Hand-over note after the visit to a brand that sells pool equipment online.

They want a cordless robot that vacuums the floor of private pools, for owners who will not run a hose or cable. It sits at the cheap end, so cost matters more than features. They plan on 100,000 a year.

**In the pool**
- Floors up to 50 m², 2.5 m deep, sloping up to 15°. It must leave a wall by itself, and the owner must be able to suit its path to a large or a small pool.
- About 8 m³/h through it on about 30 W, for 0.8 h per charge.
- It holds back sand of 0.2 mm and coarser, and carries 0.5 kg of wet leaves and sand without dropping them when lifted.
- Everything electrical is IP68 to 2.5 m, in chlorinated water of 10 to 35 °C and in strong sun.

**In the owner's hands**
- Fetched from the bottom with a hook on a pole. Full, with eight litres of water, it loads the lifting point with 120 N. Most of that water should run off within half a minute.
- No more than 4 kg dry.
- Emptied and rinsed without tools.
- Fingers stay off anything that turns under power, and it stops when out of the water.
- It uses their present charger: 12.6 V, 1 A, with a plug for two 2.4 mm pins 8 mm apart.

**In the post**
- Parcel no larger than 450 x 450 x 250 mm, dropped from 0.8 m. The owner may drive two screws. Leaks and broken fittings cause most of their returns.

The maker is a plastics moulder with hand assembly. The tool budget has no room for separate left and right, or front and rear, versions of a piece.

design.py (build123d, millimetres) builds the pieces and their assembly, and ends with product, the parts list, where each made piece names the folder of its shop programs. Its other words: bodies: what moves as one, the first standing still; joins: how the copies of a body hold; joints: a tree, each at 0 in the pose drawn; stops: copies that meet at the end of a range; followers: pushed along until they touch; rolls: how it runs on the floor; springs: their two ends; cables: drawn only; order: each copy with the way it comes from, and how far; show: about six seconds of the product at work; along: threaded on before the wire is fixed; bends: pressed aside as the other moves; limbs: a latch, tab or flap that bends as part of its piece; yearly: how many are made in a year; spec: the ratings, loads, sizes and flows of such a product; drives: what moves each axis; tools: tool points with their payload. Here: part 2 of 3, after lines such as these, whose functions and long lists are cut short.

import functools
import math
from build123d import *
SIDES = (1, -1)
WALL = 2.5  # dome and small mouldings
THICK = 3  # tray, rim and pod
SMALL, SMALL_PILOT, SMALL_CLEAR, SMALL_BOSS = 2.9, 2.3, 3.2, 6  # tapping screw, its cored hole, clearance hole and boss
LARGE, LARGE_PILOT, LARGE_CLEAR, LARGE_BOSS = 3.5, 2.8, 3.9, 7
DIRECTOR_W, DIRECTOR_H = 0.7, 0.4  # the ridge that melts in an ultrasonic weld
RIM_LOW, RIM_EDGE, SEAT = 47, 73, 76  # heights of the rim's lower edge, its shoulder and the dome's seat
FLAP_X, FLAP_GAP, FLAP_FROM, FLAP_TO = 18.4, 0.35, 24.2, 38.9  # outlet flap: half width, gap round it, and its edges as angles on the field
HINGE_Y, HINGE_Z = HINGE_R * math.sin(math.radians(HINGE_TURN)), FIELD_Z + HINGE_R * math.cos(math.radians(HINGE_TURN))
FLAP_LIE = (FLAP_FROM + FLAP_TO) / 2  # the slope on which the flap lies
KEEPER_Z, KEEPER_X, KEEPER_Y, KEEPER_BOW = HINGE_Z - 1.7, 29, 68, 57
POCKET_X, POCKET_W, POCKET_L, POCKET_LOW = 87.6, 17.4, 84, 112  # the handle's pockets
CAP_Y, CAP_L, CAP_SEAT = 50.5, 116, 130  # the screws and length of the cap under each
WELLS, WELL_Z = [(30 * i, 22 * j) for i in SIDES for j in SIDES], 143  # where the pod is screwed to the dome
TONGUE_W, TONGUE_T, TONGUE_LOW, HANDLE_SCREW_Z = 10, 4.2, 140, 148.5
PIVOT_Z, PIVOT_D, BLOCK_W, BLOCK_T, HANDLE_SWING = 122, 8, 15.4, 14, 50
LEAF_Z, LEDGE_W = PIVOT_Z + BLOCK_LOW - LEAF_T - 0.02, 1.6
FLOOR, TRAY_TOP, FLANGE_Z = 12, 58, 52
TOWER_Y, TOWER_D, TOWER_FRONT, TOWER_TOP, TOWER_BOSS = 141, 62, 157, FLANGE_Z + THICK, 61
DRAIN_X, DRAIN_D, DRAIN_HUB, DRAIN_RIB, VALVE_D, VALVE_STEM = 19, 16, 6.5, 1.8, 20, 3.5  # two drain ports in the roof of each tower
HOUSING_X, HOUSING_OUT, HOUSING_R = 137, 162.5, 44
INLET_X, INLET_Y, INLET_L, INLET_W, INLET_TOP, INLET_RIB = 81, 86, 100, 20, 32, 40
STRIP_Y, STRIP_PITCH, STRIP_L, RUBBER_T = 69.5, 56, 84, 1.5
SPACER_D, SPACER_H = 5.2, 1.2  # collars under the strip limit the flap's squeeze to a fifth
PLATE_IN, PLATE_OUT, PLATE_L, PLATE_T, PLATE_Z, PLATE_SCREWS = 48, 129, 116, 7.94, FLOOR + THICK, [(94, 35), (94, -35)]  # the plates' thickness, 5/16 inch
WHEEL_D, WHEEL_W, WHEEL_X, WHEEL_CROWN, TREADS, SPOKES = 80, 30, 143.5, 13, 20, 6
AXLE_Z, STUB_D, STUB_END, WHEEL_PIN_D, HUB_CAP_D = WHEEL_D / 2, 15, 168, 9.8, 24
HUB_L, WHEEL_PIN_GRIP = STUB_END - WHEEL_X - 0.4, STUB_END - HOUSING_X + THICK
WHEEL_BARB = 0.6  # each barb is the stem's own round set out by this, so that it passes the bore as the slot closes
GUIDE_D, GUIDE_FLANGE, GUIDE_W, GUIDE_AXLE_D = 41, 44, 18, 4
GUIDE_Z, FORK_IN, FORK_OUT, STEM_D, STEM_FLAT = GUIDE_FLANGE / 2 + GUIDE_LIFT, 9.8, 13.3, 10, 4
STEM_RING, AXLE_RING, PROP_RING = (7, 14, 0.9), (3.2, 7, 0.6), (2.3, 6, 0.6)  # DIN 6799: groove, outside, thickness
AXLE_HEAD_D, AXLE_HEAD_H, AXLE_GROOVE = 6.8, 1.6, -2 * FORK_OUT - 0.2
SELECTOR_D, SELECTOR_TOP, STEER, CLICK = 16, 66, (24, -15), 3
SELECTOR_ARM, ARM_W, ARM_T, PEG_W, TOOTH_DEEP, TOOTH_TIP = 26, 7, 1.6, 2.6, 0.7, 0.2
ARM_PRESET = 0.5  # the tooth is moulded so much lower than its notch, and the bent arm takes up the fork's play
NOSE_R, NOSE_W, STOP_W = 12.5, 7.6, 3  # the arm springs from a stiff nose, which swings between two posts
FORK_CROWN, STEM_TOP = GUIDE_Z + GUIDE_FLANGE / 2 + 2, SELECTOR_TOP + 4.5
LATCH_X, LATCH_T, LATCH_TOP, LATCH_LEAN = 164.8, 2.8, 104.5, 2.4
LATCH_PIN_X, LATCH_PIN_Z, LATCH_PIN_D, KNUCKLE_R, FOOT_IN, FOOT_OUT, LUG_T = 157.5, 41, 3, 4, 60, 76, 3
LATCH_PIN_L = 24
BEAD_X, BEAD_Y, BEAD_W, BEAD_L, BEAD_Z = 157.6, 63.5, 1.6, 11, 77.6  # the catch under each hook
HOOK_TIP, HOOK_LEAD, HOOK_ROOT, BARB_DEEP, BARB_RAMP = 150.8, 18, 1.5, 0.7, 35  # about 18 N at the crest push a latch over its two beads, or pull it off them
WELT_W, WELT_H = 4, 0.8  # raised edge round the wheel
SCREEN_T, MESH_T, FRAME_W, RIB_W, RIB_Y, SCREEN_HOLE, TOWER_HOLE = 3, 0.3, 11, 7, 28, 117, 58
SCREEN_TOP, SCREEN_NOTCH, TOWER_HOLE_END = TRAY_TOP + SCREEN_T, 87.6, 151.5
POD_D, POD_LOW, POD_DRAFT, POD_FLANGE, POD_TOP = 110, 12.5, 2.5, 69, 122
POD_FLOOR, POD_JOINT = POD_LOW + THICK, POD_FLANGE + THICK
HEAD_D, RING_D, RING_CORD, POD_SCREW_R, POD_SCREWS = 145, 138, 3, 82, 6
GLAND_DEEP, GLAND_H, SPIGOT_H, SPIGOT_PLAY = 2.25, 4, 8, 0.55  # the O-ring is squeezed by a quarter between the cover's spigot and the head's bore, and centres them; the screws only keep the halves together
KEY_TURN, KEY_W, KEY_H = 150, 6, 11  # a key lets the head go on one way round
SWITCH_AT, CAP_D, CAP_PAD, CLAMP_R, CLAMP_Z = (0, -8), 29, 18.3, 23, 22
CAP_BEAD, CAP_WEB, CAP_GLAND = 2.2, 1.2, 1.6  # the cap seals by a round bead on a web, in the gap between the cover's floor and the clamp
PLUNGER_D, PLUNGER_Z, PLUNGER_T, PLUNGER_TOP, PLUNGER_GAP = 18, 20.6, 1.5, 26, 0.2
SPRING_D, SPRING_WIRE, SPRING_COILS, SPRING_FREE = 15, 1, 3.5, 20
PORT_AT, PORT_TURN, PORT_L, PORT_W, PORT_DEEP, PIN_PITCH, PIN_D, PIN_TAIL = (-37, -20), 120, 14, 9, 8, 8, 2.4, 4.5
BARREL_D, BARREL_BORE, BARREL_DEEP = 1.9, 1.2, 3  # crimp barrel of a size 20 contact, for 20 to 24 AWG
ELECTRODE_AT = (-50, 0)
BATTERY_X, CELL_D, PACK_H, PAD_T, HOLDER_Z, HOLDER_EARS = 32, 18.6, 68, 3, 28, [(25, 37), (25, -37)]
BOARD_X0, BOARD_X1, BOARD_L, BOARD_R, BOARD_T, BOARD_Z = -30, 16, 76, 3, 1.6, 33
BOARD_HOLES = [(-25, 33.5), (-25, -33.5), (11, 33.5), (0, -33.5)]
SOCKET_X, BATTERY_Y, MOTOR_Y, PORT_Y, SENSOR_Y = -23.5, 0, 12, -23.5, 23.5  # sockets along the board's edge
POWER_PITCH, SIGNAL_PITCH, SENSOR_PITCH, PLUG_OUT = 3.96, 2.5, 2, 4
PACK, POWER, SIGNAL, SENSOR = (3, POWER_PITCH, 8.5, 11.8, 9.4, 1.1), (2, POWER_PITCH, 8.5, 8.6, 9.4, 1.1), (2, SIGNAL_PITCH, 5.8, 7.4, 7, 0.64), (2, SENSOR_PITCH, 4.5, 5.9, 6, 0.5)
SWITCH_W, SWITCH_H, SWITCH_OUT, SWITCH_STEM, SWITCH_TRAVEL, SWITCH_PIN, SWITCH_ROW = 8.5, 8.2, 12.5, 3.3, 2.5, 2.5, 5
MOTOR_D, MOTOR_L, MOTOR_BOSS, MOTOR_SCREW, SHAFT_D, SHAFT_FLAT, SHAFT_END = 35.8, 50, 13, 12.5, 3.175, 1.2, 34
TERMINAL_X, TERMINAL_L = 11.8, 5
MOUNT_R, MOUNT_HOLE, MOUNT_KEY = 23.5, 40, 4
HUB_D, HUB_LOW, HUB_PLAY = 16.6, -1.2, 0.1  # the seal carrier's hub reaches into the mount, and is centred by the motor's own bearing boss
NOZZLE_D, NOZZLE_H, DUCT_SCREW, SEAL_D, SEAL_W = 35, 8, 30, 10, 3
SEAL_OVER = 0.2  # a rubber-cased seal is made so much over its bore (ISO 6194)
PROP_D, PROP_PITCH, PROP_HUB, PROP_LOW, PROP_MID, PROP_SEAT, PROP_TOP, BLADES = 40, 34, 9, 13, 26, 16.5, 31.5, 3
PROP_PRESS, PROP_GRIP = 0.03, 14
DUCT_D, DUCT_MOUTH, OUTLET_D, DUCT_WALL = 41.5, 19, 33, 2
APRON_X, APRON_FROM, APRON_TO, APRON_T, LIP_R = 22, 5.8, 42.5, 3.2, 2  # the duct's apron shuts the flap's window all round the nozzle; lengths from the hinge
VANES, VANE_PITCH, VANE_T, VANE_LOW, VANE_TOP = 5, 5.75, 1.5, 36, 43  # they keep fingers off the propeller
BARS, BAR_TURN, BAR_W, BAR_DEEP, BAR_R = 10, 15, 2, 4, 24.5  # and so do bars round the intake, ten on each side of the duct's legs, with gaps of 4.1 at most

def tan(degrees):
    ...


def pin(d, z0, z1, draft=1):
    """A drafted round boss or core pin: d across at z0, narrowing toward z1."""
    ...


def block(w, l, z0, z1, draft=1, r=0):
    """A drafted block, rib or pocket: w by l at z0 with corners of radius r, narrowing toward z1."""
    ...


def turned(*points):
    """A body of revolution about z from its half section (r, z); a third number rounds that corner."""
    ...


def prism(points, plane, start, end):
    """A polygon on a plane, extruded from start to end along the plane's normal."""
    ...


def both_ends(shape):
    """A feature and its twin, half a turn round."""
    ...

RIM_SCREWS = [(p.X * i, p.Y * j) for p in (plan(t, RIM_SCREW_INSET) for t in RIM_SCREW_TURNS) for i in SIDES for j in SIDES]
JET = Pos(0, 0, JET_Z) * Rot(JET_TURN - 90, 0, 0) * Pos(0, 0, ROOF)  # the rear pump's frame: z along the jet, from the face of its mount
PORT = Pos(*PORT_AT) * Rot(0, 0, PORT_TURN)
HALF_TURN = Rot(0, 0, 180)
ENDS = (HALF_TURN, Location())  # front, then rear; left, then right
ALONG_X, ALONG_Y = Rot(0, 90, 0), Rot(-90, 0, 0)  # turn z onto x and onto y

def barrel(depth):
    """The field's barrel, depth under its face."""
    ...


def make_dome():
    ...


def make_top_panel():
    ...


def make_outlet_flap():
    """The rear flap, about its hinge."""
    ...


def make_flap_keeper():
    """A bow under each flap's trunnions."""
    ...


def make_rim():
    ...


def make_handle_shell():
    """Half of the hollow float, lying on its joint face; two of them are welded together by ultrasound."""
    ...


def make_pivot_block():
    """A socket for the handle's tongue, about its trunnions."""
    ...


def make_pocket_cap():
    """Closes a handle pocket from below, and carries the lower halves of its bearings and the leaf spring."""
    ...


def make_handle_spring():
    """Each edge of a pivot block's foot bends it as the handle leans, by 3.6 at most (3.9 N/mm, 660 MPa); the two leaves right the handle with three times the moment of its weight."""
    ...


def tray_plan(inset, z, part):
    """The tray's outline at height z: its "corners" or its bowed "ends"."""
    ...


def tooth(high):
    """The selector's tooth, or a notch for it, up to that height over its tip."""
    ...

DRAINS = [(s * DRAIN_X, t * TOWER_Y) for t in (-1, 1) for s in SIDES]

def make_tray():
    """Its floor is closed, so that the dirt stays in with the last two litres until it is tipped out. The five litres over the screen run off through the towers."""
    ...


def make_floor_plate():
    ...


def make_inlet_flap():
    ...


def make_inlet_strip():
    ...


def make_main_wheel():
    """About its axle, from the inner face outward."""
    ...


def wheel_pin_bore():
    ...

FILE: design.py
def make_wheel_pin():
    """The hub cap with its split stem, which snaps through the stub axle; z = 0 is the cap's underside."""
    r, grip = WHEEL_PIN_D / 2, WHEEL_PIN_GRIP
    with BuildPart() as part:
        add(turned((0, 3.4), (6, 3.3), (HUB_CAP_D / 2, 2.4, 1.2), (HUB_CAP_D / 2, 0.2), (r, 0), (r, -grip), (0, -grip)))
        with GridLocations(2 * WHEEL_BARB, 1, 2, 1):
            add(turned((0, -grip), (r, -grip), (r, -grip - 0.7), (r - 2 * WHEEL_BARB, -grip - 4), (0, -grip - 4)))
        add(wheel_pin_bore(), mode=Mode.SUBTRACT)
        with Locations((0, 0, -grip + 4)):
            add([ALONG_Y * block(2.6, 22, 0, s * 7, -2, 1) for s in SIDES], mode=Mode.SUBTRACT)
    return part.part


def make_guide_wheel():
    r, half, bore = GUIDE_D / 2, GUIDE_W / 2, GUIDE_AXLE_D / 2 + 0.15
    with BuildPart() as wheel:
        add(turned((bore + 0.1, -half - 0.4), (4.6, -half - 0.4), (4.8, -1.2), (r - 2.6, -1.2), (r - 2.4, -half), (GUIDE_FLANGE / 2, -half, 1), (GUIDE_FLANGE / 2, -half + 2.6, 1), (r, -half + 2.6),
                   (r - 0.2, half, 1), (r - 2.6, half), (r - 2.8, 1.2), (4.8, 1.2), (4.6, half + 0.4), (bore + 0.1, half + 0.4), (bore, 0)))
    return wheel.part


def stem_core():
    return pin(4.2, STEM_TOP + 1, FORK_CROWN + 2.5, 0.55)


def make_guide_fork():
    """About its stem, with heights from the floor."""
    crown, r = FORK_CROWN, STEM_D / 2
    with BuildPart() as fork:
        with BuildSketch(Plane.XZ) as bow:
            with Locations((0, (GUIDE_Z - 9 + crown + 3.6) / 2)):
                Rectangle(2 * FORK_OUT, crown + 3.6 - GUIDE_Z + 9)
            fillet(bow.vertices().group_by(Axis.Y)[-1], 4)
            with Locations((0, crown / 2)):
                RectangleRounded(2 * FORK_IN, crown, 1, mode=Mode.SUBTRACT)
        extrude(amount=9, both=True, taper=0.6)
        with BuildSketch(Plane.YZ):
            with Locations((0, GUIDE_Z)):
                Circle(7)
            Polygon((-7, GUIDE_Z), (7, GUIDE_Z), (8.5, 60), (-8.5, 60), align=None)
        extrude(amount=20, both=True, mode=Mode.INTERSECT)
        groove, root, wide = SELECTOR_TOP + 0.1, STEM_RING[0] / 2, STEM_RING[2] + 0.15  # for a DIN 6799 ring
        add(turned((0, crown + 1), (r + 2, crown + 1), (r + 2, FLANGE_Z - 0.1), (r, FLANGE_Z - 0.05), (r, groove - 0.05), (root, groove), (root, groove + wide), (r, groove + wide + 0.05), (r, STEM_TOP, 0.8), (0, STEM_TOP)))
        add(Pos(0, STEM_FLAT + 2) * block(12, 4, TOWER_BOSS + 0.2, 80, 0), mode=Mode.SUBTRACT)  # flat and shoulder for the selector
        add(stem_core(), mode=Mode.SUBTRACT)
        add(Pos(0, 0, GUIDE_Z) * ALONG_X * pin(GUIDE_AXLE_D + 0.15, -20, 20, 0), mode=Mode.SUBTRACT)
    return fork.part


def make_guide_axle():
    r, groove, root = GUIDE_AXLE_D / 2, AXLE_GROOVE, AXLE_RING[0] / 2  # for a DIN 6799 ring
    with BuildPart() as axle:
        add(turned((0, AXLE_HEAD_H), (AXLE_HEAD_D / 2, AXLE_HEAD_H, 0.6), (AXLE_HEAD_D / 2, 0), (r, 0), (r, groove), (root, groove), (root, groove - 0.65), (r, groove - 0.65), (r, groove - 1.9), (r - 0.3, groove - 2.2), (0, groove - 2.2)))
    return axle.part


def selector_bore():
    """A bore with a flat and a lead-in; it is 0.08 tight on the stem, so that the fork has no backlash."""
    r, low = STEM_D / 2 - 0.04, TOWER_BOSS + 0.2
    return turned((0, low - 0.1), (r + 0.4, low - 0.1), (r, low + 0.4), (r, SELECTOR_TOP + 1), (0, SELECTOR_TOP + 1)) - Pos(0, STEM_FLAT + 1.96) * block(12, 4, TOWER_BOSS - 1, 80, 0)


def make_selector():
    """Pressed on the fork's stem; its springy arm presses a tooth into a notch of the tower."""
    with BuildPart() as selector:
        add(pin(SELECTOR_D, TOWER_BOSS + 0.2, SELECTOR_TOP, 1))
        nose = prism([(-6, TOWER_BOSS), (0.1 - NOSE_R, TOWER_BOSS), (-NOSE_R, SELECTOR_TOP), (-6, SELECTOR_TOP)], Plane.YZ, -NOSE_W, NOSE_W)
        add(nose & block(NOSE_W, 3 * NOSE_R, TOWER_BOSS + 0.2, SELECTOR_TOP))
        add(Pos(0, -SELECTOR_ARM / 2 - 4.2) * block(ARM_W, SELECTOR_ARM - 3.6, SELECTOR_TOP - ARM_T, SELECTOR_TOP, 1, 1.5))
        with BuildPart(mode=Mode.PRIVATE) as peg:
            add(Pos(0, -SELECTOR_ARM) * block(PEG_W + 0.4, PEG_W + 0.3, SELECTOR_TOP - 1, TOWER_TOP - 1 - ARM_PRESET))
            add(Pos(0, 0, -ARM_PRESET) * prism(tooth(12), Plane.XZ, SELECTOR_ARM - 3, SELECTOR_ARM + 3), mode=Mode.INTERSECT)
        add(peg.part)
        add(selector_bore(), mode=Mode.SUBTRACT)
    return selector.part


def foot_hollow():
    """The channel between knuckle and plate in a latch's rear foot."""
    return Pos(LATCH_X - 1.8, 0, LATCH_PIN_Z + 2.4) * ALONG_Y * block(3.6, 6.4, FOOT_OUT + 2, FOOT_IN - 1, 0.6, 0.8)


def latch_foot():
    """The rear foot of the right latch."""
    y, r = (FOOT_IN + FOOT_OUT) / 2, KNUCKLE_R - 0.2
    with BuildPart() as foot:
        with BuildSketch(Plane.XZ.offset(-y)), Locations((LATCH_PIN_X, LATCH_PIN_Z)):
            Circle(r)
            Polygon((0, -r), (LATCH_X + 1 - LATCH_PIN_X, -r - 0.1), (LATCH_X + 1 - LATCH_PIN_X, r + 0.1), (0, r), align=None)
        extrude(amount=10, both=True)
        add(Pos(0, y, LATCH_PIN_Z) * ALONG_X * block(20, FOOT_OUT - FOOT_IN - 0.1, LATCH_X + 1, 150, 0.6), mode=Mode.INTERSECT)
        add(foot_hollow(), mode=Mode.SUBTRACT)
    return foot.part.solid()


def hook_underside():
    """The lower line of a latch's hook, from the blend at its root to its barb, as (x, z)."""
    bead, hook = BEAD_X - BEAD_W / 2 - 0.05, BEAD_Z + 0.05
    barb = bead - BARB_DEEP / tan(BARB_RAMP)
    blend = [(LATCH_X - HOOK_ROOT * (1 - math.cos(math.radians(a))), hook - HOOK_ROOT * (1 - math.sin(math.radians(a)))) for a in (0, 30, 60, 90)]
    return [*blend, (bead, hook), (barb, hook - BARB_DEEP), (barb - 0.4, hook - BARB_DEEP)]


def make_latch():
    """The right latch: an arch on two feet, with a hook at each shoulder."""
    low, outer, hook = LATCH_PIN_Z - KNUCKLE_R, LATCH_X + LATCH_T, BEAD_Z + 0.05
    top, hook_y = hook + 2.2, BEAD_Y + BEAD_L / 2
    crest = [(-57, top), (-46, 85), (-28, 97), (0, LATCH_TOP), (28, 97), (46, 85), (57, top)]
    arch = [(FOOT_IN, low + 4), (46, 66), (27, 83), (0, 90), (-27, 83), (-46, 66), (-FOOT_IN, low + 4)]
    line = hook_underside()
    nose = (HOOK_TIP, line[-1][1] + (line[-1][0] - HOOK_TIP) * tan(HOOK_LEAD))

    def plate(x0, x1):
        return prism([(x0, low - 1), (x1, low - 1), (x1, top), (x1 - LATCH_LEAN, LATCH_TOP + 1), (x0 - LATCH_LEAN, LATCH_TOP + 1), (x0, top)], Plane.XZ, -90, 90)

    with BuildPart() as welt:
        with BuildSketch(Plane.YZ.offset(150)):
            with BuildLine():
                edge = Spline(*arch, mode=Mode.PRIVATE)
                sides = [Spline(*[edge @ (k / 12) + (edge % (k / 12)).rotate(Axis.Z, -90) * out for k in (0.2, *range(1, 12), 11.8)]) for out in (0.5, WELT_W)]
                for end in (0, 1):
                    Line(sides[0] @ end, sides[1] @ end)
            make_face()
        extrude(amount=20)
        add(plate(outer - 1, outer + WELT_H), mode=Mode.INTERSECT)
    with BuildPart() as latch:
        with BuildSketch(Plane.YZ.offset(150)):
            with BuildLine():
                Spline(*crest)
                Polyline(crest[-1], (hook_y, top), (FOOT_OUT, LATCH_PIN_Z + KNUCKLE_R), (FOOT_OUT, low), (FOOT_IN, low), arch[0])
                Spline(*arch)
                Polyline(arch[-1], (-FOOT_IN, low), (-FOOT_OUT, low), (-FOOT_OUT, LATCH_PIN_Z + KNUCKLE_R), (-hook_y, top), crest[0])
            make_face()
        extrude(amount=20)
        add(plate(LATCH_X, outer), mode=Mode.INTERSECT)
        add(welt.part)
        with Locations((0, BEAD_Y), (0, -BEAD_Y)):
            add(prism([(LATCH_X + 1, line[0][1]), *line, nose, (HOOK_TIP, top - 0.5), (LATCH_X + 1, top - 0.1)], Plane.XZ, -BEAD_L, BEAD_L)
                & Pos(0, 0, hook) * ALONG_X * block(10, BEAD_L - 0.2, LATCH_X + 2, 150, 1))
        add(latch_foot())
        mirror(latch_foot(), Plane.XZ)
        add(Pos(LATCH_PIN_X, 0, LATCH_PIN_Z) * ALONG_Y * pin(LATCH_PIN_D - 0.1, -90, 90, 0), mode=Mode.SUBTRACT)
        for y, z in ((-18, 98.6), (-9, 101), (0, 101.8), (9, 101), (18, 98.6)):  # grip ribs behind the crest
            add(Pos(0, y, z + 0.6) * ALONG_X * block(3, 1.6, LATCH_X - 1, LATCH_X - LATCH_LEAN - 1.2, 1))
    return latch.part


def screen_outline(inset):
    """The screen's outline, notched round the wheel housings."""
    with BuildSketch() as outline:
        add([Pos(0, 0, -TOWER_TOP) * tray_plan(inset, TOWER_TOP, part) for part in ("corners", "ends")])
        with GridLocations(2 * (HOUSING_X - THICK) + 40, 1, 2, 1):
            Rectangle(40 + 2 * inset, SCREEN_NOTCH + 2 * inset, mode=Mode.SUBTRACT)
    return outline.sketch.face()


def screen_holes(grow, tower_grow):
    """The holes for the pod and over the two towers."""
    with BuildSketch() as holes:
        with Locations((0, TOWER_Y), (0, -TOWER_Y)):
            Circle(TOWER_HOLE / 2 + tower_grow)
        Rectangle(100, 2 * (TOWER_HOLE_END + tower_grow), mode=Mode.INTERSECT)
        Circle(SCREEN_HOLE / 2 + grow)
    return holes.sketch


def mesh_outline():
    """The mesh runs half way into the frame."""
    with BuildSketch() as outline:
        add(screen_outline(FRAME_W / 2))
        add(screen_holes(RIB_W / 2, FRAME_W / 2), mode=Mode.SUBTRACT)
    return outline.sketch.face()


def make_screen_frame():
    with BuildSketch() as windows:
        add(screen_outline(FRAME_W))
        add(screen_holes(RIB_W, FRAME_W), mode=Mode.SUBTRACT)
        Rectangle(RIB_W, 400, mode=Mode.SUBTRACT)
        with GridLocations(1, 2 * RIB_Y, 1, 2):
            Rectangle(400, RIB_W, mode=Mode.SUBTRACT)
    with BuildPart() as frame:
        with BuildSketch():
            add(screen_outline(0))
            add([screen_holes(0, 0), windows.sketch], mode=Mode.SUBTRACT)
        extrude(amount=SCREEN_T)
        extrude(mesh_outline(), MESH_T, dir=(0, 0, 1), mode=Mode.SUBTRACT)
    return frame.part


def make_screen_mesh():
    with BuildPart() as mesh:
        extrude(mesh_outline(), MESH_T, dir=(0, 0, 1))
    return mesh.part


# Pod and pumps

POD_EARS = [(POD_SCREW_R * math.cos(2 * math.pi * k / POD_SCREWS), POD_SCREW_R * math.sin(2 * math.pi * k / POD_SCREWS)) for k in range(POD_SCREWS)]
CLAMP_EARS = [(SWITCH_AT[0] + CLAMP_R * math.cos(math.radians(a)), SWITCH_AT[1] + CLAMP_R * math.sin(math.radians(a))) for a in (60, 180, 300)]
SPIGOT_R, GLAND_R = ((RING_D + RING_CORD + s * GLAND_DEEP) / 2 for s in (-1, 1))
KEY_R = GLAND_R + THICK + 0.8  # the key's inner face
PORT_SEAT = Pos(0, 0, POD_LOW + PORT_DEEP + THICK)  # where the pins' collars bear, inside the pod
ELECTRODE_SEAT = Pos(*ELECTRODE_AT, POD_TOP - THICK) * Rot(180, 0, 90)
WELL_L, WELL_W, WELL_DEEP = 14, 6.4, 3  # potting well round a pair of pins


def pod_flange(z0, z1):
    with BuildPart() as flange:
        with BuildSketch() as outline:
            Circle(POD_SCREW_R - 4)
            with Locations(*POD_EARS):
                Circle(5.5)
            fillet(outline.vertices().filter_by(lambda v: abs(math.hypot(v.X, v.Y) - POD_SCREW_R + 4) < 0.01 and abs(v.Y) > 0.01), 5)
        extrude(amount=z1 - z0, taper=1)
    return Pos(0, 0, z0) * flange.part.solid()


def pod_key(play=0):
    """The key on the cover's flange; with play, the notch for it in the head's."""
    return Rot(0, 0, KEY_TURN) * Pos(KEY_R + 1.2 + 4 * play, 0) * block(2.4 + 10 * play, KEY_W + 2 * play, POD_JOINT - 1, POD_JOINT + KEY_H, -1 if play else 1)


def pin_well():
    """The wall of a potting well, and what is cored out of it: the well and the holes for two pins."""
    holes = [Pos(s * PIN_PITCH / 2, 0) * pin(PIN_D - 0.04, -THICK - 1, 1, 0) for s in SIDES]
    return block(WELL_L + 3.4, WELL_W + 3.4, -1, WELL_DEEP, 1, 3), [block(WELL_L, WELL_W, 0, WELL_DEEP + 1, -1, 1.5), *holes]


def make_pod_cover():
    """The white cup that holds board and battery."""
    r, flare = POD_D / 2, (POD_FLANGE - POD_LOW) * tan(POD_DRAFT)
    lid, top = POD_JOINT, POD_JOINT + SPIGOT_H
    wall, cores = pin_well()
    with BuildPart() as cover:
        add(pod_flange(POD_FLANGE, lid))
        add(turned((0, POD_LOW), (r, POD_LOW, 2), (r + flare, POD_FLANGE + 1), (0, POD_FLANGE + 1)))
        add(turned((r + 5.6, POD_FLANGE + 1), (r + 5.8, SCREEN_TOP), (r + 7.6, SCREEN_TOP), (r + 7.8, POD_FLANGE + 1)))  # presses the screen on the collar
        add(turned((SPIGOT_R - THICK - 0.1, lid - 1), (SPIGOT_R + 0.03, lid - 1), (SPIGOT_R - 0.04, top - 1.5), (SPIGOT_R - 0.6, top), (SPIGOT_R - THICK + 0.1, top)))  # spigot: carries the O-ring, leads the head on, and keeps the leads off the seal
        add(pod_key())
        with Locations(*POD_EARS):
            add(pin(LARGE_CLEAR, POD_FLANGE - 1, POD_JOINT + 1, -0.5), mode=Mode.SUBTRACT)
        add(turned((0, POD_FLOOR), (r - THICK + 0.1, POD_FLOOR, 1), (r - THICK + flare + 0.1, lid - 1), (r - THICK + flare + 2.1, lid + 1), (0, lid + 1)), mode=Mode.SUBTRACT)

        # seat of the switch cap
        add(Pos(*SWITCH_AT) * pin(CAP_D + 0.4, POD_LOW - 1, POD_FLOOR + 1, 0), mode=Mode.SUBTRACT)
        for places, top, deep in ((CLAMP_EARS, CLAMP_Z, CLAMP_Z - POD_LOW - 2), (BOARD_HOLES, BOARD_Z, 16), (HOLDER_EARS, HOLDER_Z, 11)):
            with Locations(*places):
                add(pin(SMALL_BOSS, top, POD_FLOOR - 1, -0.6))
                add(pin(SMALL_PILOT + 0.1, top + 1, top - deep, 0.5), mode=Mode.SUBTRACT)

        # charging port: a keyed recess with two potted pins
        add(PORT * block(PORT_L + 2 * WALL + 0.6, PORT_W + 2 * WALL + 0.6, POD_FLOOR - 1, POD_LOW + PORT_DEEP + THICK - 0.5, 1, 2))
        add(PORT * PORT_SEAT * wall)
        key = Pos(0, PORT_W / 2) * pin(4, POD_LOW - 2, POD_LOW + PORT_DEEP + 1, -1)
        add([PORT * (block(PORT_L, PORT_W, POD_LOW - 1, POD_LOW + PORT_DEEP) - key), *(PORT * PORT_SEAT * c for c in cores)], mode=Mode.SUBTRACT)
    return cover.part


def head_body(inset):
    """The pod's head as one solid, or the room inset inside it: a drum with a roof toward each jet."""
    r = HEAD_D / 2 - inset
    with BuildPart() as head:
        add(turned((0, POD_JOINT + 1 - inset), (r, POD_JOINT + 1 - inset), (r - 1.5, POD_TOP - inset, 7 - inset), (0, POD_TOP - inset)))
        add(both_ends(JET * block(200, 200, -THICK - inset, 60, 0)), mode=Mode.SUBTRACT)
    return head.part.solid()


def mount_opening(grow, z0, z1):
    """The keyed opening in each roof; shrunk, it is the mount's spigot."""
    with BuildPart() as opening:
        with BuildSketch(Plane.XY.offset(z0)):
            Circle(MOUNT_HOLE / 2 + grow)
            with Locations((MOUNT_HOLE / 2, 0)):
                Rectangle(MOUNT_KEY + 2 * grow, MOUNT_KEY + 2 * grow)
        extrude(amount=z1 - z0)
    return opening.part.solid()


def head_bore():
    """From the joint face up: a lead-in, the O-ring's gland, and the bore that takes the cover's spigot."""
    step, top, bore = POD_JOINT + GLAND_H, POD_JOINT + SPIGOT_H + 0.5, SPIGOT_R + SPIGOT_PLAY
    return turned((0, POD_JOINT - 1), (GLAND_R + 1.3, POD_JOINT - 1), (GLAND_R + 0.02, POD_JOINT + 1.1), (GLAND_R - 0.02, step), (bore + 0.15, step), (bore, step + 0.2), (bore - 0.04, top), (bore - 2, top + 2), (0, top + 2))


def make_pod_body():
    wall, cores = pin_well()
    with BuildPart() as body:
        add([pod_flange(POD_JOINT, POD_JOINT + THICK + 0.5), head_body(0)])
        add(turned((0, POD_JOINT + 1), (GLAND_R + THICK + 0.4, POD_JOINT + 1), (GLAND_R + THICK + 0.2, POD_JOINT + GLAND_H + 2), (HEAD_D / 2 - 1, POD_JOINT + SPIGOT_H + 1), (0, POD_JOINT + SPIGOT_H + 1)))  # hoop round the gland
        with Locations(*POD_EARS):
            add(pin(LARGE_BOSS + 0.4, POD_JOINT + 1, POD_JOINT + 14))
            add(pin(LARGE_PILOT + 0.1, POD_JOINT - 1, POD_JOINT + 12, 0.5), mode=Mode.SUBTRACT)
        with Locations(*WELLS):  # posts that the dome is screwed to
            add(pin(LARGE_BOSS, WELL_Z, POD_TOP - 1, -0.6))
            add([pin(LARGE_PILOT + 0.1, WELL_Z + 1, WELL_Z - 12, 0.5), pin(3.4, POD_TOP - THICK - 1, WELL_Z - 15)], mode=Mode.SUBTRACT)
        add([head_body(THICK), head_bore(), pod_key(0.2), *both_ends(JET * mount_opening(0, -2 * THICK - 1, 0))], mode=Mode.SUBTRACT)
        add([ELECTRODE_SEAT * wall, ELECTRODE_SEAT * block(1.8, 10, -THICK + 1, -THICK - 7)])  # a fin parts the two electrodes
        add([ELECTRODE_SEAT * c for c in cores], mode=Mode.SUBTRACT)
    return body.part


def make_motor_mount():
    """Welded into a roof of the pod by ultrasound: the motor's seat, and a neck with a rebate for the seal carrier's O-ring."""
    r = NOZZLE_D / 2
    with BuildPart() as mount:
        with BuildSketch():
            Circle(MOUNT_R)
            SlotCenterToCenter(2 * DUCT_SCREW, 10)
        extrude(amount=-THICK)
        add(mount_opening(-0.1, -THICK - 2, -THICK) - pin(MOTOR_D + 0.8, -THICK, -THICK - 3, -3))
        add(turned((r - 1.45, -1), (r + 2.7, -1), (r + 2.5, NOZZLE_H), (r + 0.5, NOZZLE_H), (r, NOZZLE_H - 0.8), (r - 0.03, NOZZLE_H - 3), (r - 1.35, NOZZLE_H - 3)))
        for side in SIDES:  # bosses for the duct's screws
            add([Pos(side * DUCT_SCREW, 0) * pin(LARGE_BOSS, NOZZLE_H, -1, -1), Pos(side * (r + 6), 0) * block(9, 2, -1, NOZZLE_H - 1)])
            add([Pos(side * DUCT_SCREW, 0) * pin(LARGE_PILOT + 0.1, NOZZLE_H + 1, -0.5, 0.5), Pos(side * MOTOR_SCREW, 0) * pin(3.4, 1, -THICK - 1, 0)], mode=Mode.SUBTRACT)
        add([pin(MOTOR_BOSS + 0.05, 1, -THICK - 1, 0), pin(HUB_D + 0.8, HUB_LOW - 0.2, 1, -1)], mode=Mode.SUBTRACT)
        ridge = MOUNT_R - 0.8
        add(turned((ridge - DIRECTOR_W / 2, 0.1 - THICK), (ridge - 0.05, -THICK - DIRECTOR_H), (ridge + 0.05, -THICK - DIRECTOR_H), (ridge + DIRECTOR_W / 2, 0.1 - THICK)))  # melts into the roof
    return mount.part


def make_seal_carrier():
    """The lid of a motor's neck. Its pocket for two lip seals is 10 at mid depth, and drafted so little that they stay 0.15 to 0.25 tight. Its hub fits over the motor's bearing boss, which centres the seals on the shaft and keeps them in."""
    top, bore, pilot = NOZZLE_H + THICK, SEAL_D / 2, (MOTOR_BOSS + HUB_PLAY) / 2
    with BuildPart() as carrier:
        with BuildSketch(Plane.XY.offset(NOZZLE_H)):
            Circle(NOZZLE_D / 2 + 2.5)
            SlotCenterToCenter(2 * DUCT_SCREW, 10)
        extrude(amount=THICK)
        r = NOZZLE_D / 2 - 1.6
        add(turned((r - 2, NOZZLE_H + 1), (r - 1.9, NOZZLE_H - 4.5), (r - 0.5, NOZZLE_H - 4.5), (r - 0.08, NOZZLE_H - 3.8), (r + 0.02, NOZZLE_H + 1)))  # spigot
        add(turned((0, HUB_LOW), (HUB_D / 2, HUB_LOW), (HUB_D / 2 + 0.1, NOZZLE_H + 1), (bore + 4, top), (bore - 1, top + 1.2), (0, top + 1.2)))
        add(turned((0, HUB_LOW - 0.1), (pilot + 0.4, HUB_LOW - 0.1), (pilot + 0.015, HUB_LOW + 0.3), (pilot - 0.01, 1.7), (bore + 0.4, 1.7), (bore + 0.027, 2.5), (bore - 0.027, NOZZLE_H + 0.5), (2.1, NOZZLE_H + 0.5), (2, top + 2), (0, top + 2)), mode=Mode.SUBTRACT)
        with GridLocations(2 * DUCT_SCREW, 1, 2, 1):
            add(pin(LARGE_CLEAR, NOZZLE_H - 1, top + 1, 0), mode=Mode.SUBTRACT)
    return carrier.part


def blade_section(r, half, above, below):
    """A blade's section at radius r, half wide to each side, from below to above its helical middle face."""
    rise = half * PROP_PITCH / (2 * math.pi * r)
    return Wire.make_polygon([(r, -half, PROP_MID - rise - below), (r, half, PROP_MID + rise - below), (r, half, PROP_MID + rise + above), (r, -half, PROP_MID - rise + above)])


BLADE = [(3.4, 2.4), (7, 5), (11, 7.8), (15, 9.6), (20.5, 10)]  # radius and half width


def make_propeller():
    """Right-handed, and pressed on the shaft between two lead-ins. A flat 13 long takes the torque without backlash, and a ring keeps it on."""
    with BuildPart() as propeller:
        with PolarLocations(0, BLADES):
            add(Solid.make_loft([blade_section(r, half, 1.15 - r / 45, 1.15 - r / 45) for r, half in BLADE]))
        add(pin(PROP_D, 0, 40, 0), mode=Mode.INTERSECT)
        r = PROP_HUB / 2
        add(turned((0, PROP_LOW), (r - 0.25, PROP_LOW), (r, PROP_MID), (r - 0.1, PROP_TOP, 0.3), (0, PROP_TOP)))
        add(pin(SHAFT_D - PROP_PRESS, PROP_LOW - 1, PROP_TOP + 1, 0) - Pos(SHAFT_FLAT - PROP_PRESS / 2 + 2, 0) * block(4, 6, PROP_SEAT, 40, 0), mode=Mode.SUBTRACT)
        middle = (PROP_LOW + PROP_TOP) / 2
        add([pin(SHAFT_D + 0.05, middle + s * PROP_GRIP / 2, middle + s * (PROP_GRIP / 2 + 3), -5) for s in SIDES], mode=Mode.SUBTRACT)
    return propeller.part


def duct_line(out):
    """The duct's bore, or a face out from it, as (r, z): bell mouth, throat and nozzle, up to the top of the vanes."""
    throat, nozzle = DUCT_D / 2 + out, OUTLET_D / 2 + out
    return [(throat + 1.6, DUCT_MOUTH), (throat + 0.1, DUCT_MOUTH + 2.5), (throat - 0.05, PROP_MID + 5), (nozzle + 0.1, PROP_MID + 13.2), (nozzle, VANE_TOP)]


def leg_width():
    """The drafted slice in which the duct's legs stand."""
    return block(100, 10, NOZZLE_H + THICK, DUCT_MOUTH + 0.5, -1)


HINGE = JET.inverse() * Pos(0, HINGE_Y, HINGE_Z) * Rot(-FLAP_LIE - 1, 0, 0)  # the flap's hinge in the pump's frame, y down the slope


def duct_apron():
    """A plate under the flap's window. It laps the dome at the sides and the foot, and ends in a round lip on the hinge's axis, which the flap stays close to as it opens."""
    solids, half = [], Pos(0, 0, 3.2) * ALONG_X
    for side in SIDES:
        solids.append(Pos(0, (APRON_FROM + APRON_TO) / 2) * half * block(2 * APRON_T, APRON_TO - APRON_FROM, 0, side * APRON_X, 0.6))
        solids.append(Pos(0, APRON_FROM / 2 + 0.8) * half * block(2 * APRON_T, APRON_FROM + 0.4, 0, side * (FLAP_X - 3.4), 0.6))
        solids.append(ALONG_X * pin(2 * LIP_R, 0, side * (FLAP_X - 3.4), 0.6))
    return [HINGE * solid for solid in solids]


def make_duct():
    foot, leg, toe = NOZZLE_H + THICK, DUCT_D / 2 + 2, DUCT_SCREW + 5
    with BuildPart() as duct:
        add(turned((0, DUCT_MOUTH), *duct_line(DUCT_WALL), (OUTLET_D / 2 + DUCT_WALL - 0.15, 58), (0, 58)))
        add(duct_apron())
        add(turned((0, DUCT_MOUTH), *duct_line(0), (OUTLET_D / 2 + 0.2, 62), (0, 62)), mode=Mode.SUBTRACT)
        for k in range(VANES):
            add(Pos((k - (VANES - 1) / 2) * VANE_PITCH, 0) * block(VANE_T, DUCT_D, VANE_TOP, VANE_LOW) & turned((0, DUCT_MOUTH), *duct_line(1), (0, VANE_TOP)))
        add(JET.inverse() * barrel(WALL + 0.05), mode=Mode.SUBTRACT)  # its mouth is the flap's seat
        section = [(leg + 0.2, foot), (toe - 0.1, foot), (toe, foot + THICK), (leg + 2.6, foot + THICK), (leg + 2.2, DUCT_MOUTH + 1), (leg - 0.2, DUCT_MOUTH + 1)]
        add(both_ends(prism(section, Plane.XZ, -6, 6) & leg_width()))
        brim = BAR_R + BAR_DEEP / 2 + 0.1  # a plain collar, which the side slides can leave; it is flat at the legs, clear of the screws
        add(turned((leg - 0.2, DUCT_MOUTH), (brim, DUCT_MOUTH), (brim, DUCT_MOUTH + 3), (leg - 0.2, DUCT_MOUTH + 3.1)) & block(2 * leg + 5.5, 60, DUCT_MOUTH - 1, DUCT_MOUTH + 4, 0))
        for k in range(BARS):  # the bars hang from it, and are drafted downward
            add(both_ends(Rot(0, 0, 90 + (k - (BARS - 1) / 2) * BAR_TURN) * Pos(BAR_R, 0) * block(BAR_DEEP, BAR_W, DUCT_MOUTH, foot + 0.3, 0.6)))
        with GridLocations(2 * DUCT_SCREW, 1, 2, 1):
            add(pin(LARGE_CLEAR, foot - 1, foot + 4, 0), mode=Mode.SUBTRACT)
    return duct.part


def make_switch_cap():
    """A cup of 60 Shore A, clamped by its bead, whose pad pushes the plunger; it is translucent, and glows when the lamp is lit."""
    r, pad, bead, middle = CAP_D / 2, CAP_PAD, CAP_D / 2 + 1.5, POD_FLOOR + CAP_GLAND / 2
    low, top = middle - CAP_WEB / 2, middle + CAP_WEB / 2
    with BuildPart() as cap:
        add(turned((0, POD_LOW + 0.2), (5.5, POD_LOW + 0.5, 1), (6.5, POD_LOW + 2.2), (r - 3, POD_LOW + 2.2), (r - 2.4, POD_LOW + 0.2), (r, POD_LOW + 0.2, 0.5), (r + 0.1, low), (bead, low),
                   (bead, top), (r - 1.6, top), (r - 1.8, POD_LOW + 3.3), (4.5, POD_LOW + 3.3), (4, pad), (0, pad)))
        with Locations((0, 0, middle)):
            Torus(bead, CAP_BEAD / 2)
    return cap.part

def make_cap_clamp():
    """Squeezes the switch cap's bead; three spokes carry a sleeve that guides the plunger and stops it on a ledge."""
    r, face = CAP_D / 2, POD_FLOOR + CAP_GLAND
    with BuildPart() as clamp:
        with BuildSketch(Plane.XY.offset(CLAMP_Z)):
            Circle(r + 3.4)
            with PolarLocations(CLAMP_R - 3, 3, 60):
                SlotCenterToCenter(6, 8)
            Circle(r - 0.4, mode=Mode.SUBTRACT)
            with PolarLocations(r - 2, 3, 60):
                Rectangle(5, 4)
        extrude(amount=WALL)
        bore = PLUNGER_D / 2 + 0.15
        add(turned((bore - 1.8, PLUNGER_Z - 1.5), (bore + 1.5, PLUNGER_Z - 1.5), (bore + 1.6, CLAMP_Z), (bore + 1.5, PLUNGER_TOP + 1.5), (bore + 0.4, PLUNGER_TOP + 1.5), (bore + 0.06, PLUNGER_TOP + 1), (bore, PLUNGER_Z), (bore - 1.8, PLUNGER_Z)))
        add(turned((r, face), (r + 2.6, face), (r + 2.8, CLAMP_Z + 1), (r - 0.2, CLAMP_Z + 1)))
        with PolarLocations(CLAMP_R, 3, 60):
            add(pin(SMALL_CLEAR, CLAMP_Z - 1, CLAMP_Z + 4, 0), mode=Mode.SUBTRACT)
    return clamp.part


def make_switch_plunger():
    """A cup between cap and switch. It seats the spring, and meets the switch's body at the end of the stroke."""
    r, seat, stem = PLUNGER_D / 2, PLUNGER_Z + PLUNGER_T, BOARD_Z - SWITCH_OUT - PLUNGER_GAP
    with BuildPart() as plunger:
        add(turned((0, CAP_PAD), (4.2, CAP_PAD), (4.4, PLUNGER_Z), (r, PLUNGER_Z), (r - 0.05, PLUNGER_TOP), (SPRING_D / 2 + 0.35, PLUNGER_TOP), (SPRING_D / 2 + 0.2, seat), (2.8, seat), (2.6, stem), (0, stem)))
    return plunger.part


SPRING_FITTED = BOARD_Z - PLUNGER_Z - PLUNGER_T


def make_switch_spring():
    with BuildPart() as spring:
        with BuildSketch():
            Circle(SPRING_D / 2)
            Circle(SPRING_D / 2 - SPRING_WIRE, mode=Mode.SUBTRACT)
        extrude(amount=SPRING_FITTED)
    return spring.part


CONTACT_PROFILE = [(0, -9), (PIN_D / 2 - 0.4, -9), (PIN_D / 2, -8.6), (PIN_D / 2, 0), (1.9, 0), (1.9, 1), (BARREL_D / 2, 1), (BARREL_D / 2, PIN_TAIL),
                   (BARREL_BORE / 2, PIN_TAIL), (BARREL_BORE / 2, PIN_TAIL - BARREL_DEEP), (0, PIN_TAIL - BARREL_DEEP)]


def make_contact_pin():
    """A pin of the charging port, or a water electrode; z = 0 is under its collar. Its lead is crimped in the blind barrel first; then it is pressed in by its collar and potted, with no heat."""
    with BuildPart() as part:
        add(turned(*CONTACT_PROFILE))
    return part.part


def make_potting():
    with BuildPart() as potting:
        add(block(WELL_L, WELL_W, 0, WELL_DEEP - 0.2, -1, 1.5))
        with GridLocations(PIN_PITCH, 1, 2, 1):
            add(make_contact_pin() + pin(BARREL_BORE + 0.2, 1, PIN_TAIL, 0), mode=Mode.SUBTRACT)
    return potting.part


PACK_LOW = POD_FLOOR + PAD_T - 1  # the pack stands between two foam pads, each squeezed by a third
HOLDER_ROOF = PACK_LOW + PACK_H + PAD_T - 1


def make_battery_holder():
    """A hood over the pack, about the pack's middle."""
    w, l, wall = CELL_D + 0.5, 3 * CELL_D + 0.5, 1.8
    with BuildPart() as holder:
        add(block(w + 2 * wall, l + 2 * wall, HOLDER_ROOF + wall, HOLDER_Z, -1, w / 2 + wall - 1))
        for x, y in HOLDER_EARS:
            add(Pos(x - BATTERY_X + 1, y * 0.87) * block(10, 17.5, HOLDER_Z, HOLDER_Z + WALL, 1, 4))
            add(Pos(x - BATTERY_X, y) * pin(SMALL_CLEAR, HOLDER_Z - 1, HOLDER_Z + 4, 0), mode=Mode.SUBTRACT)
        add(block(w, l, HOLDER_ROOF, HOLDER_Z - 1, -1, w / 2 - 1), mode=Mode.SUBTRACT)
        add(block(9, 12, HOLDER_ROOF - 1, HOLDER_ROOF + 3, 0, 2), mode=Mode.SUBTRACT)  # way for the leads
    return holder.part


def make_battery_pad():
    with BuildPart() as pad:
        with BuildSketch():
            SlotOverall(3 * CELL_D - 1, CELL_D - 1, rotation=90)
            RectangleRounded(9, 12, 2, mode=Mode.SUBTRACT)
        extrude(amount=PAD_T)
    return pad.part


def socket_pins(y, poles, pitch, *_):
    return [(SOCKET_X, y + (k - (poles - 1) / 2) * pitch) for k in range(poles)]


SOCKETS = [(BATTERY_Y, PACK, 1.7), (-MOTOR_Y, POWER, 1.7), (MOTOR_Y, POWER, 1.7), (PORT_Y, SIGNAL, 1), (SENSOR_Y, SENSOR, 0.75)]  # place, kind, hole
SWITCH_HOLE = 0.9


def make_board():
    with BuildPart() as board:
        with BuildSketch():
            with Locations(((BOARD_X0 + BOARD_X1) / 2, 0)):
                RectangleRounded(BOARD_X1 - BOARD_X0, BOARD_L, BOARD_R)
            with Locations(*BOARD_HOLES):
                Circle(SMALL_CLEAR / 2, mode=Mode.SUBTRACT)
            for y, kind, d in SOCKETS:
                with Locations(*socket_pins(y, *kind)):
                    Circle(d / 2, mode=Mode.SUBTRACT)
            with Locations(SWITCH_AT), GridLocations(SWITCH_PIN, SWITCH_ROW, 3, 2):
                Circle(SWITCH_HOLE / 2, mode=Mode.SUBTRACT)
        extrude(amount=BOARD_T)
    return board.part


# Bought parts


def make_motor():
    """A 545 can with its front face on z = 0."""
    with BuildPart() as motor:
        add(turned((0, 4.5), (MOTOR_BOSS / 2, 4.5, 0.8), (MOTOR_BOSS / 2, 0), (MOTOR_D / 2, 0, 0.9), (MOTOR_D / 2, 7 - MOTOR_L), (MOTOR_D / 2 - 0.5, 7 - MOTOR_L), (MOTOR_D / 2 - 0.5, -MOTOR_L),
                   (MOTOR_BOSS / 2, -MOTOR_L), (MOTOR_BOSS / 2, -MOTOR_L - 3, 0.8), (0, -MOTOR_L - 3)))
        add(pin(SHAFT_D + 0.04, 5, -MOTOR_L - 1, 0), mode=Mode.SUBTRACT)
        with GridLocations(2 * TERMINAL_X, 1, 2, 1):
            add(block(0.5, 3.6, -MOTOR_L, -MOTOR_L - TERMINAL_L, 0))
        with GridLocations(2 * MOTOR_SCREW, 1, 2, 1):
            add(pin(3, 0, -6, 0), mode=Mode.SUBTRACT)
        with Locations((0, MOTOR_D / 2, -38), (0, -MOTOR_D / 2, -38)):
            Box(12, 4, 6, mode=Mode.SUBTRACT)  # cooling windows
    return motor.part


def make_motor_shaft():
    r, end, groove, root = SHAFT_D / 2, SHAFT_END + THICK, PROP_TOP + THICK + 0.2, PROP_RING[0] / 2
    with BuildPart() as shaft:
        add(turned((0, -MOTOR_L), (r, -MOTOR_L), (r, groove), (root, groove), (root, groove + 0.65), (r, groove + 0.65), (r, end - 0.3), (r - 0.3, end), (0, end)))
        add(Pos(SHAFT_FLAT + 2, 0) * block(4, 6, PROP_SEAT + THICK, end + 1, 0), mode=Mode.SUBTRACT)
    return shaft.part


def make_lip_seal():
    r, out = SHAFT_D / 2, (SEAL_D + SEAL_OVER) / 2
    with BuildPart() as seal:
        add(turned((out - 0.2, 0), (out, 0.3), (out, SEAL_W), (out - 0.9, SEAL_W), (out - 0.9, 0.9), (r + 1.2, 0.9), (r + 1.2, SEAL_W - 0.2), (r + 0.6, SEAL_W - 0.2), (r, 2.1), (r + 0.6, 0)))
    return seal.part


def make_o_ring(bore, cord):
    with BuildPart() as part:
        Torus((bore + cord) / 2, cord / 2)
    return part.part


def make_drain_valve():
    """An umbrella valve; z = 0 is its seat, and its barb snaps through the roof."""
    r, stem = VALVE_D / 2, VALVE_STEM / 2
    with BuildPart() as valve:
        add(turned((0, -1.4), (3, -1.3), (r, -0.4), (r, 0), (stem, 0), (stem, THICK), (stem + 0.6, THICK), (stem + 0.6, THICK + 0.6), (stem - 0.6, THICK + 3), (0, THICK + 3)))
    return valve.part


def make_battery():
    """Three 18650 cells side by side in a sleeve, with their protection board across the top."""
    with BuildPart() as pack:
        with GridLocations(1, CELL_D, 1, 3):
            add(turned((0, 0), (CELL_D / 2 - 0.02, 0, 0.6), (CELL_D / 2 - 0.02, 65.2, 0.6), (0, 65.2)))
        add([block(8, 2 * CELL_D, 0.3, 65, 0), block(15, 3 * CELL_D - 6, 65, PACK_H, 0, 5)])
    return pack.part


def make_switch_body():
    with BuildPart() as body:
        add(block(SWITCH_W, SWITCH_W, 0, SWITCH_H, 0))
        chamfer(body.faces().sort_by(Axis.Z)[-1].edges(), 0.3)
        add([block(SWITCH_STEM + 0.2, SWITCH_STEM + 0.2, SWITCH_H - 1.5, SWITCH_H + 1, 0), block(SWITCH_STEM + 1.2, SWITCH_STEM + 1.2, SWITCH_H - 0.7, SWITCH_H - 1.75 - SWITCH_TRAVEL, 0)], mode=Mode.SUBTRACT)
        with GridLocations(SWITCH_PIN, SWITCH_ROW, 3, 2):
            add(block(0.6, 0.3, -3.5, 1, 0))
    return body.part


def make_switch_stem():
    with BuildPart() as stem:
        add([block(SWITCH_STEM + 1, SWITCH_STEM + 1, SWITCH_H - 1.75, SWITCH_H - 0.75, 0), block(SWITCH_STEM, SWITCH_STEM, SWITCH_H - 1.75, SWITCH_OUT, 0)])
        chamfer(stem.faces().sort_by(Axis.Z)[-1].edges(), 0.3)
    return stem.part


def make_socket(poles, pitch, w, l, high, post):
    """A keyed header, its posts along y."""
    with BuildPart() as socket:
        add(block(w, l, 0, high, 0))
        add([block(w - 1.6, l - 1.6, 2, high + 1, 0), Pos(w / 2, 0) * block(2, 2, 3, high + 1, 0)], mode=Mode.SUBTRACT)
        with GridLocations(1, pitch, 1, poles):
            add(block(post, post, -3.4, high - 1, 0))
    return socket.part


def make_plug(poles, pitch, w, l, high, post):
    with BuildPart() as plug:
        add([block(w - 1.65, l - 1.65, 2, high + PLUG_OUT, 0), Pos(w / 2 - 0.6, 0) * block(1.2, 1.9, 3.5, high + PLUG_OUT, 0)])
        with GridLocations(1, pitch, 1, poles):
            add(block(post - 0.03, post - 0.03, 1, high - 0.5, 0), mode=Mode.SUBTRACT)  # the contacts grip the posts
    return plug.part


def make_screw(d, length, head, high, point):
    """A pan head screw with a cross recess."""
    with BuildPart() as screw:
        add(turned((0, high), (head / 3, high), (head / 2, high * 0.5), (head / 2, 0), (d / 2, 0), (d / 2, point - length), (max(d / 2 - point / 2, 0.1 * d), -length), (0, -length)))
        add([block(head / 2, d / 4, high + 0.1, high * 0.4, 0), block(d / 4, head / 2, high + 0.1, high * 0.4, 0)], mode=Mode.SUBTRACT)
    return screw.part


def make_tapping_screw(d, length):
    return make_screw(d, length, round(1.89 * d, 1), round(0.83 * d, 1), 0.8 * d)


def make_washer():
    with BuildPart() as washer:
        add(turned((2.15, 0), (6, 0), (6, 1), (2.15, 1)))
    return washer.part


def make_e_ring(groove, outside, thick):
    with BuildPart() as clip:
        with BuildSketch():
            Circle(outside / 2)
            Circle(groove / 2, mode=Mode.SUBTRACT)
            with Locations((outside / 2, 0)):
                Rectangle(outside, 0.8 * groove, mode=Mode.SUBTRACT)
        extrude(amount=thick)
    return clip.part


def make_latch_pin():
    r = LATCH_PIN_D / 2
    with BuildPart() as part:
        add(turned((0, 0), (r - 0.3, 0), (r, 0.3), (r, LATCH_PIN_L - 0.3), (r - 0.3, LATCH_PIN_L), (0, LATCH_PIN_L)))
    return part.part


UPSIDE_DOWN = Rot(180, 0, 0)
BOARD_TOP = BOARD_Z + BOARD_T
STRIP_Z = INLET_TOP + SPACER_H
GUIDE_AXLE = Pos(0, 0, GUIDE_Z) * ALONG_X
TOWERS = [Pos(0, -TOWER_Y) * HALF_TURN, Pos(0, TOWER_Y)]
SWITCH = Pos(*SWITCH_AT, BOARD_Z) * UPSIDE_DOWN
PIN_PAIRS = [PORT * PORT_SEAT, ELECTRODE_SEAT]

if __name__ == "__main__":
    shell, pivot, pocket_cap, flap, keeper = make_handle_shell(), make_pivot_block(), make_pocket_cap(), make_outlet_flap(), make_flap_keeper()
    plate, inlet_flap, strip, latch = make_floor_plate(), make_inlet_flap(), make_inlet_strip(), make_latch()
    wheel, wheel_pin, guide_wheel, fork, axle, selector = make_main_wheel(), make_wheel_pin(), make_guide_wheel(), make_guide_fork(), make_guide_axle(), make_selector()
    mount, motor, shaft, carrier, seal, propeller, duct = make_motor_mount(), make_motor(), make_motor_shaft(), make_seal_carrier(), make_lip_seal(), make_propeller(), make_duct()
    contact, potting, pad, washer, latch_pin = make_contact_pin(), make_potting(), make_battery_pad(), make_washer(), make_latch_pin()
    power_socket, power_plug = make_socket(*POWER), make_plug(*POWER)
    leaf, valve = make_handle_spring(), make_drain_valve()
    small_screw, long_screw, plate_screw, screw = (make_tapping_screw(*size) for size in ((SMALL, 9.5), (SMALL, 13), (LARGE, 9.5), (LARGE, 13)))
    motor_screw, neck_ring = make_screw(3, 6, 5.6, 2.4, 0.4), make_o_ring(31.5, 2)
    stem_ring, axle_ring, propeller_ring = make_e_ring(*STEM_RING), make_e_ring(*AXLE_RING), make_e_ring(*PROP_RING)
    assembly = Compound(children=[
        Location() * make_tray(),  # Tray-1
        *[end * Pos(0, 0, PLATE_Z) * plate for end in ENDS],  # Floor plate
        *[end * Pos(x, y, PLATE_Z + PLATE_T) * washer for end in ENDS for x, y in PLATE_SCREWS],  # Plate washer
        *[end * Pos(x, y, PLATE_Z + PLATE_T + 1) * plate_screw for end in ENDS for x, y in PLATE_SCREWS],  # Plate screw
        *[end * Pos(INLET_X, STRIP_Y, INLET_TOP) * inlet_flap for end in ENDS],  # Inlet flap
        *[end * Pos(INLET_X, STRIP_Y, STRIP_Z) * strip for end in ENDS],  # Inlet strip
        *[end * Pos(INLET_X + s * STRIP_PITCH / 2, STRIP_Y, STRIP_Z + WALL) * long_screw for end in ENDS for s in SIDES],  # Strip screw
        *[Pos(x, y, FLANGE_Z) * valve for x, y in DRAINS],  # Drain valve
        *[end * Pos(WHEEL_X, 0, AXLE_Z) * ALONG_X * wheel for end in ENDS],  # Main wheel
        *[end * Pos(STUB_END, 0, AXLE_Z) * ALONG_X * wheel_pin for end in ENDS],  # Wheel pin
        *[tower * fork for tower in TOWERS],  # Guide fork
        *[Pos(0, s * TOWER_Y) * GUIDE_AXLE * guide_wheel for s in (-1, 1)],  # Guide wheel
        *[tower * GUIDE_AXLE * Pos(0, 0, FORK_OUT) * axle for tower in TOWERS],  # Guide axle
        *[tower * GUIDE_AXLE * Pos(0, 0, -FORK_OUT - 0.82) * axle_ring for tower in TOWERS],  # Axle ring
        *[tower * selector for tower in TOWERS],  # Selector
        *[tower * Pos(0, 0, SELECTOR_TOP + 0.12) * Rot(0, 0, -90) * stem_ring for tower in TOWERS],  # Stem ring
        *[end * latch for end in ENDS],  # Latch
        *[end * Pos(LATCH_PIN_X, s * (FOOT_IN + FOOT_OUT) / 2 - LATCH_PIN_L / 2, LATCH_PIN_Z) * ALONG_Y * latch_pin for end in ENDS for s in SIDES],  # Latch pin
        Pos(0, 0, TRAY_TOP) * make_screen_frame(),  # Screen frame-1
        Pos(0, 0, TRAY_TOP) * make_screen_mesh(),  # Filter mesh-1
        Location() * make_rim(),  # Rim-1
        Location() * make_dome(),  # Dome-1
        *[Pos(x, y, SEAT - THICK) * UPSIDE_DOWN * screw for x, y in RIM_SCREWS],  # Rim screw
        Location() * make_top_panel(),  # Top panel-1
        *[end * Pos(0, HINGE_Y, HINGE_Z) * Rot(-FLAP_LIE, 0, 0) * flap for end in ENDS],  # Outlet flap
        *[end * Pos(0, 0, KEEPER_Z) * keeper for end in ENDS],  # Flap keeper
        *[end * Pos(s * KEEPER_X, KEEPER_Y, KEEPER_Z - 6) * UPSIDE_DOWN * small_screw for end in ENDS for s in SIDES],  # Keeper screw
        *[end * Rot(90, 0, 0) * shell for end in ENDS[::-1]],  # Handle shell
        *[Pos(-s * POCKET_X, 0, PIVOT_Z) * pivot for s in SIDES],  # Pivot block
        *[Pos(-s * POCKET_X, -BLOCK_T / 2, HANDLE_SCREW_Z) * Rot(90, 0, 0) * long_screw for s in SIDES],  # Handle screw
        *[Pos(-s * POCKET_X, 0, POCKET_LOW) * pocket_cap for s in SIDES],  # Pocket cap
        *[Pos(-s * POCKET_X, 0, LEAF_Z) * leaf for s in SIDES],  # Handle spring
        *[Pos(-s * POCKET_X, t * CAP_Y, CAP_SEAT - WALL) * UPSIDE_DOWN * screw for s in SIDES for t in SIDES],  # Pocket screw
        Location() * make_pod_body(),  # Pod body-1
        *[Pos(x, y, WELL_Z + WALL) * screw for x, y in WELLS],  # Dome screw
        *[end * JET * mount for end in ENDS],  # Motor mount
        *[end * JET * Pos(0, 0, -THICK) * motor for end in ENDS],  # Motor
        *[end * JET * Pos(0, 0, -THICK) * shaft for end in ENDS],  # Motor shaft
        *[end * JET * Pos(s * MOTOR_SCREW, 0) * motor_screw for end in ENDS for s in SIDES],  # Motor screw
        *[end * JET * carrier for end in ENDS],  # Seal carrier
        *[end * JET * Pos(0, 0, NOZZLE_H + 0.5 - k * SEAL_W) * seal for end in ENDS for k in (1, 2)],  # Lip seal
        *[end * JET * Pos(0, 0, NOZZLE_H - 1.5) * neck_ring for end in ENDS],  # Neck O-ring
        *[end * JET * propeller for end in ENDS],  # Propeller
        *[end * JET * Pos(0, 0, PROP_TOP + 0.22) * propeller_ring for end in ENDS],  # Propeller ring
        *[end * JET * duct for end in ENDS],  # Duct
        *[end * JET * Pos(s * DUCT_SCREW, 0, NOZZLE_H + 2 * THICK) * screw for end in ENDS for s in SIDES],  # Duct screw
        Location() * make_pod_cover(),  # Pod cover-1
        Pos(0, 0, POD_JOINT + GLAND_H / 2) * make_o_ring(RING_D, RING_CORD),  # Pod O-ring-1
        *[Pos(x, y, POD_FLANGE) * UPSIDE_DOWN * screw for x, y in POD_EARS],  # Pod screw
        Pos(*SWITCH_AT) * make_switch_cap(),  # Switch cap-1
        Pos(*SWITCH_AT) * make_cap_clamp(),  # Cap clamp-1
        *[Pos(x, y, CLAMP_Z + WALL) * small_screw for x, y in CLAMP_EARS],  # Clamp screw
        Pos(*SWITCH_AT) * make_switch_plunger(),  # Switch plunger-1
        Pos(*SWITCH_AT, PLUNGER_Z + PLUNGER_T) * make_switch_spring(),  # Switch spring-1
        *[pair * Pos(s * PIN_PITCH / 2, 0) * contact for pair in PIN_PAIRS for s in SIDES],  # Contact pin
        *[pair * potting for pair in PIN_PAIRS],  # Potting
        Pos(0, 0, BOARD_Z) * make_board(),  # Control board-1
        *[Pos(x, y, BOARD_TOP) * small_screw for x, y in BOARD_HOLES],  # Board screw
        SWITCH * make_switch_body(),  # Power switch-1
        SWITCH * make_switch_stem(),  # Switch stem-1
        *[Pos(SOCKET_X, y, BOARD_TOP) * power_socket for y in (-MOTOR_Y, MOTOR_Y)],  # Power socket
        *[Pos(SOCKET_X, y, BOARD_TOP) * power_plug for y in (-MOTOR_Y, MOTOR_Y)],  # Power plug
        Pos(SOCKET_X, BATTERY_Y, BOARD_TOP) * make_socket(*PACK),  # Battery socket-1
        Pos(SOCKET_X, BATTERY_Y, BOARD_TOP) * make_plug(*PACK),  # Battery plug-1
        Pos(SOCKET_X, PORT_Y, BOARD_TOP) * make_socket(*SIGNAL),  # Signal socket-1
        Pos(SOCKET_X, PORT_Y, BOARD_TOP) * make_plug(*SIGNAL),  # Signal plug-1
        Pos(SOCKET_X, SENSOR_Y, BOARD_TOP) * make_socket(*SENSOR),  # Sensor socket-1
        Pos(SOCKET_X, SENSOR_Y, BOARD_TOP) * make_plug(*SENSOR),  # Sensor plug-1
        Pos(BATTERY_X, 0, PACK_LOW) * make_battery(),  # Battery pack-1
        *[Pos(BATTERY_X, 0, z) * pad for z in (POD_FLOOR, HOLDER_ROOF - PAD_T)],  # Battery pad
        Pos(BATTERY_X, 0) * make_battery_holder(),  # Battery holder-1
        *[Pos(x, y, HOLDER_Z + WALL) * small_screw for x, y in HOLDER_EARS],  # Holder screw
    ])


def made(folder, material, finish, **more):
    return {"folder": folder, "material": material, "finish": finish, **more}


def stainless(name):
    return {"bought": name, "material": "stainless steel 316", "finish": "stainless steel"}


def copies(name, first, last=None):
    """Copies 1 to first of a piece, or first to last."""
    return [f"{name}-{k}" for k in (range(first, last + 1) if last else range(1, first + 1))]


def pair(name, k):
    """The two copies that belong to the k-th end or side."""
    return copies(name, 2 * k - 1, 2 * k)


def point(place, *at):
    return list((place * Pos(*at)).position)


def way(place, *direction):
    return list((place * Pos(*direction)).position - place.position)


BLUE, GREY, BLACK = "#3b4190 plastic", "#c9c7c8 plastic", "#1c1c1f plastic"
MOTOR_NAME = "brushed DC motor 545, 12 V, 30 W, 4500 rpm under load, long stainless shaft 3.175 with flat and ring groove"
SWITCH_NAME = "PCB latching push switch 8.5 x 8.5, self-locking"
MOTOR_TORQUE, MOTOR_PEAK, MOTOR_RPM = 0.045, 0.085, 4500  # the controller starts softly, and holds the peak to 5 A

pieces = {
    "Tray": made("tray", "ASA", BLACK),
    "Floor plate": made("floor_plate", "mild steel S235", "black paint"),
    "Inlet flap": made("inlet_flap", "rubber EPDM", "black rubber"),
    "Inlet strip": made("inlet_strip", "ABS", BLACK),
    "Main wheel": made("main_wheel", "PP", BLACK),
    "Wheel pin": made("wheel_pin", "acetal (POM)", BLUE),
    "Guide fork": made("guide_fork", "acetal (POM)", BLACK),
    "Guide wheel": made("guide_wheel", "acetal (POM)", BLACK),
    "Guide axle": made("guide_axle", "stainless steel 316", "stainless steel"),
    "Selector": made("selector", "acetal (POM)", BLACK),
    "Latch": made("latch", "PBT", "#3a3a3c plastic"),  # UV-stabilised
    "Screen frame": made("screen_frame", "PP", BLACK),
    "Filter mesh": made("filter_mesh", "fabric", "#d8d6d2 fabric"),
    "Rim": made("rim", "ASA", GREY),
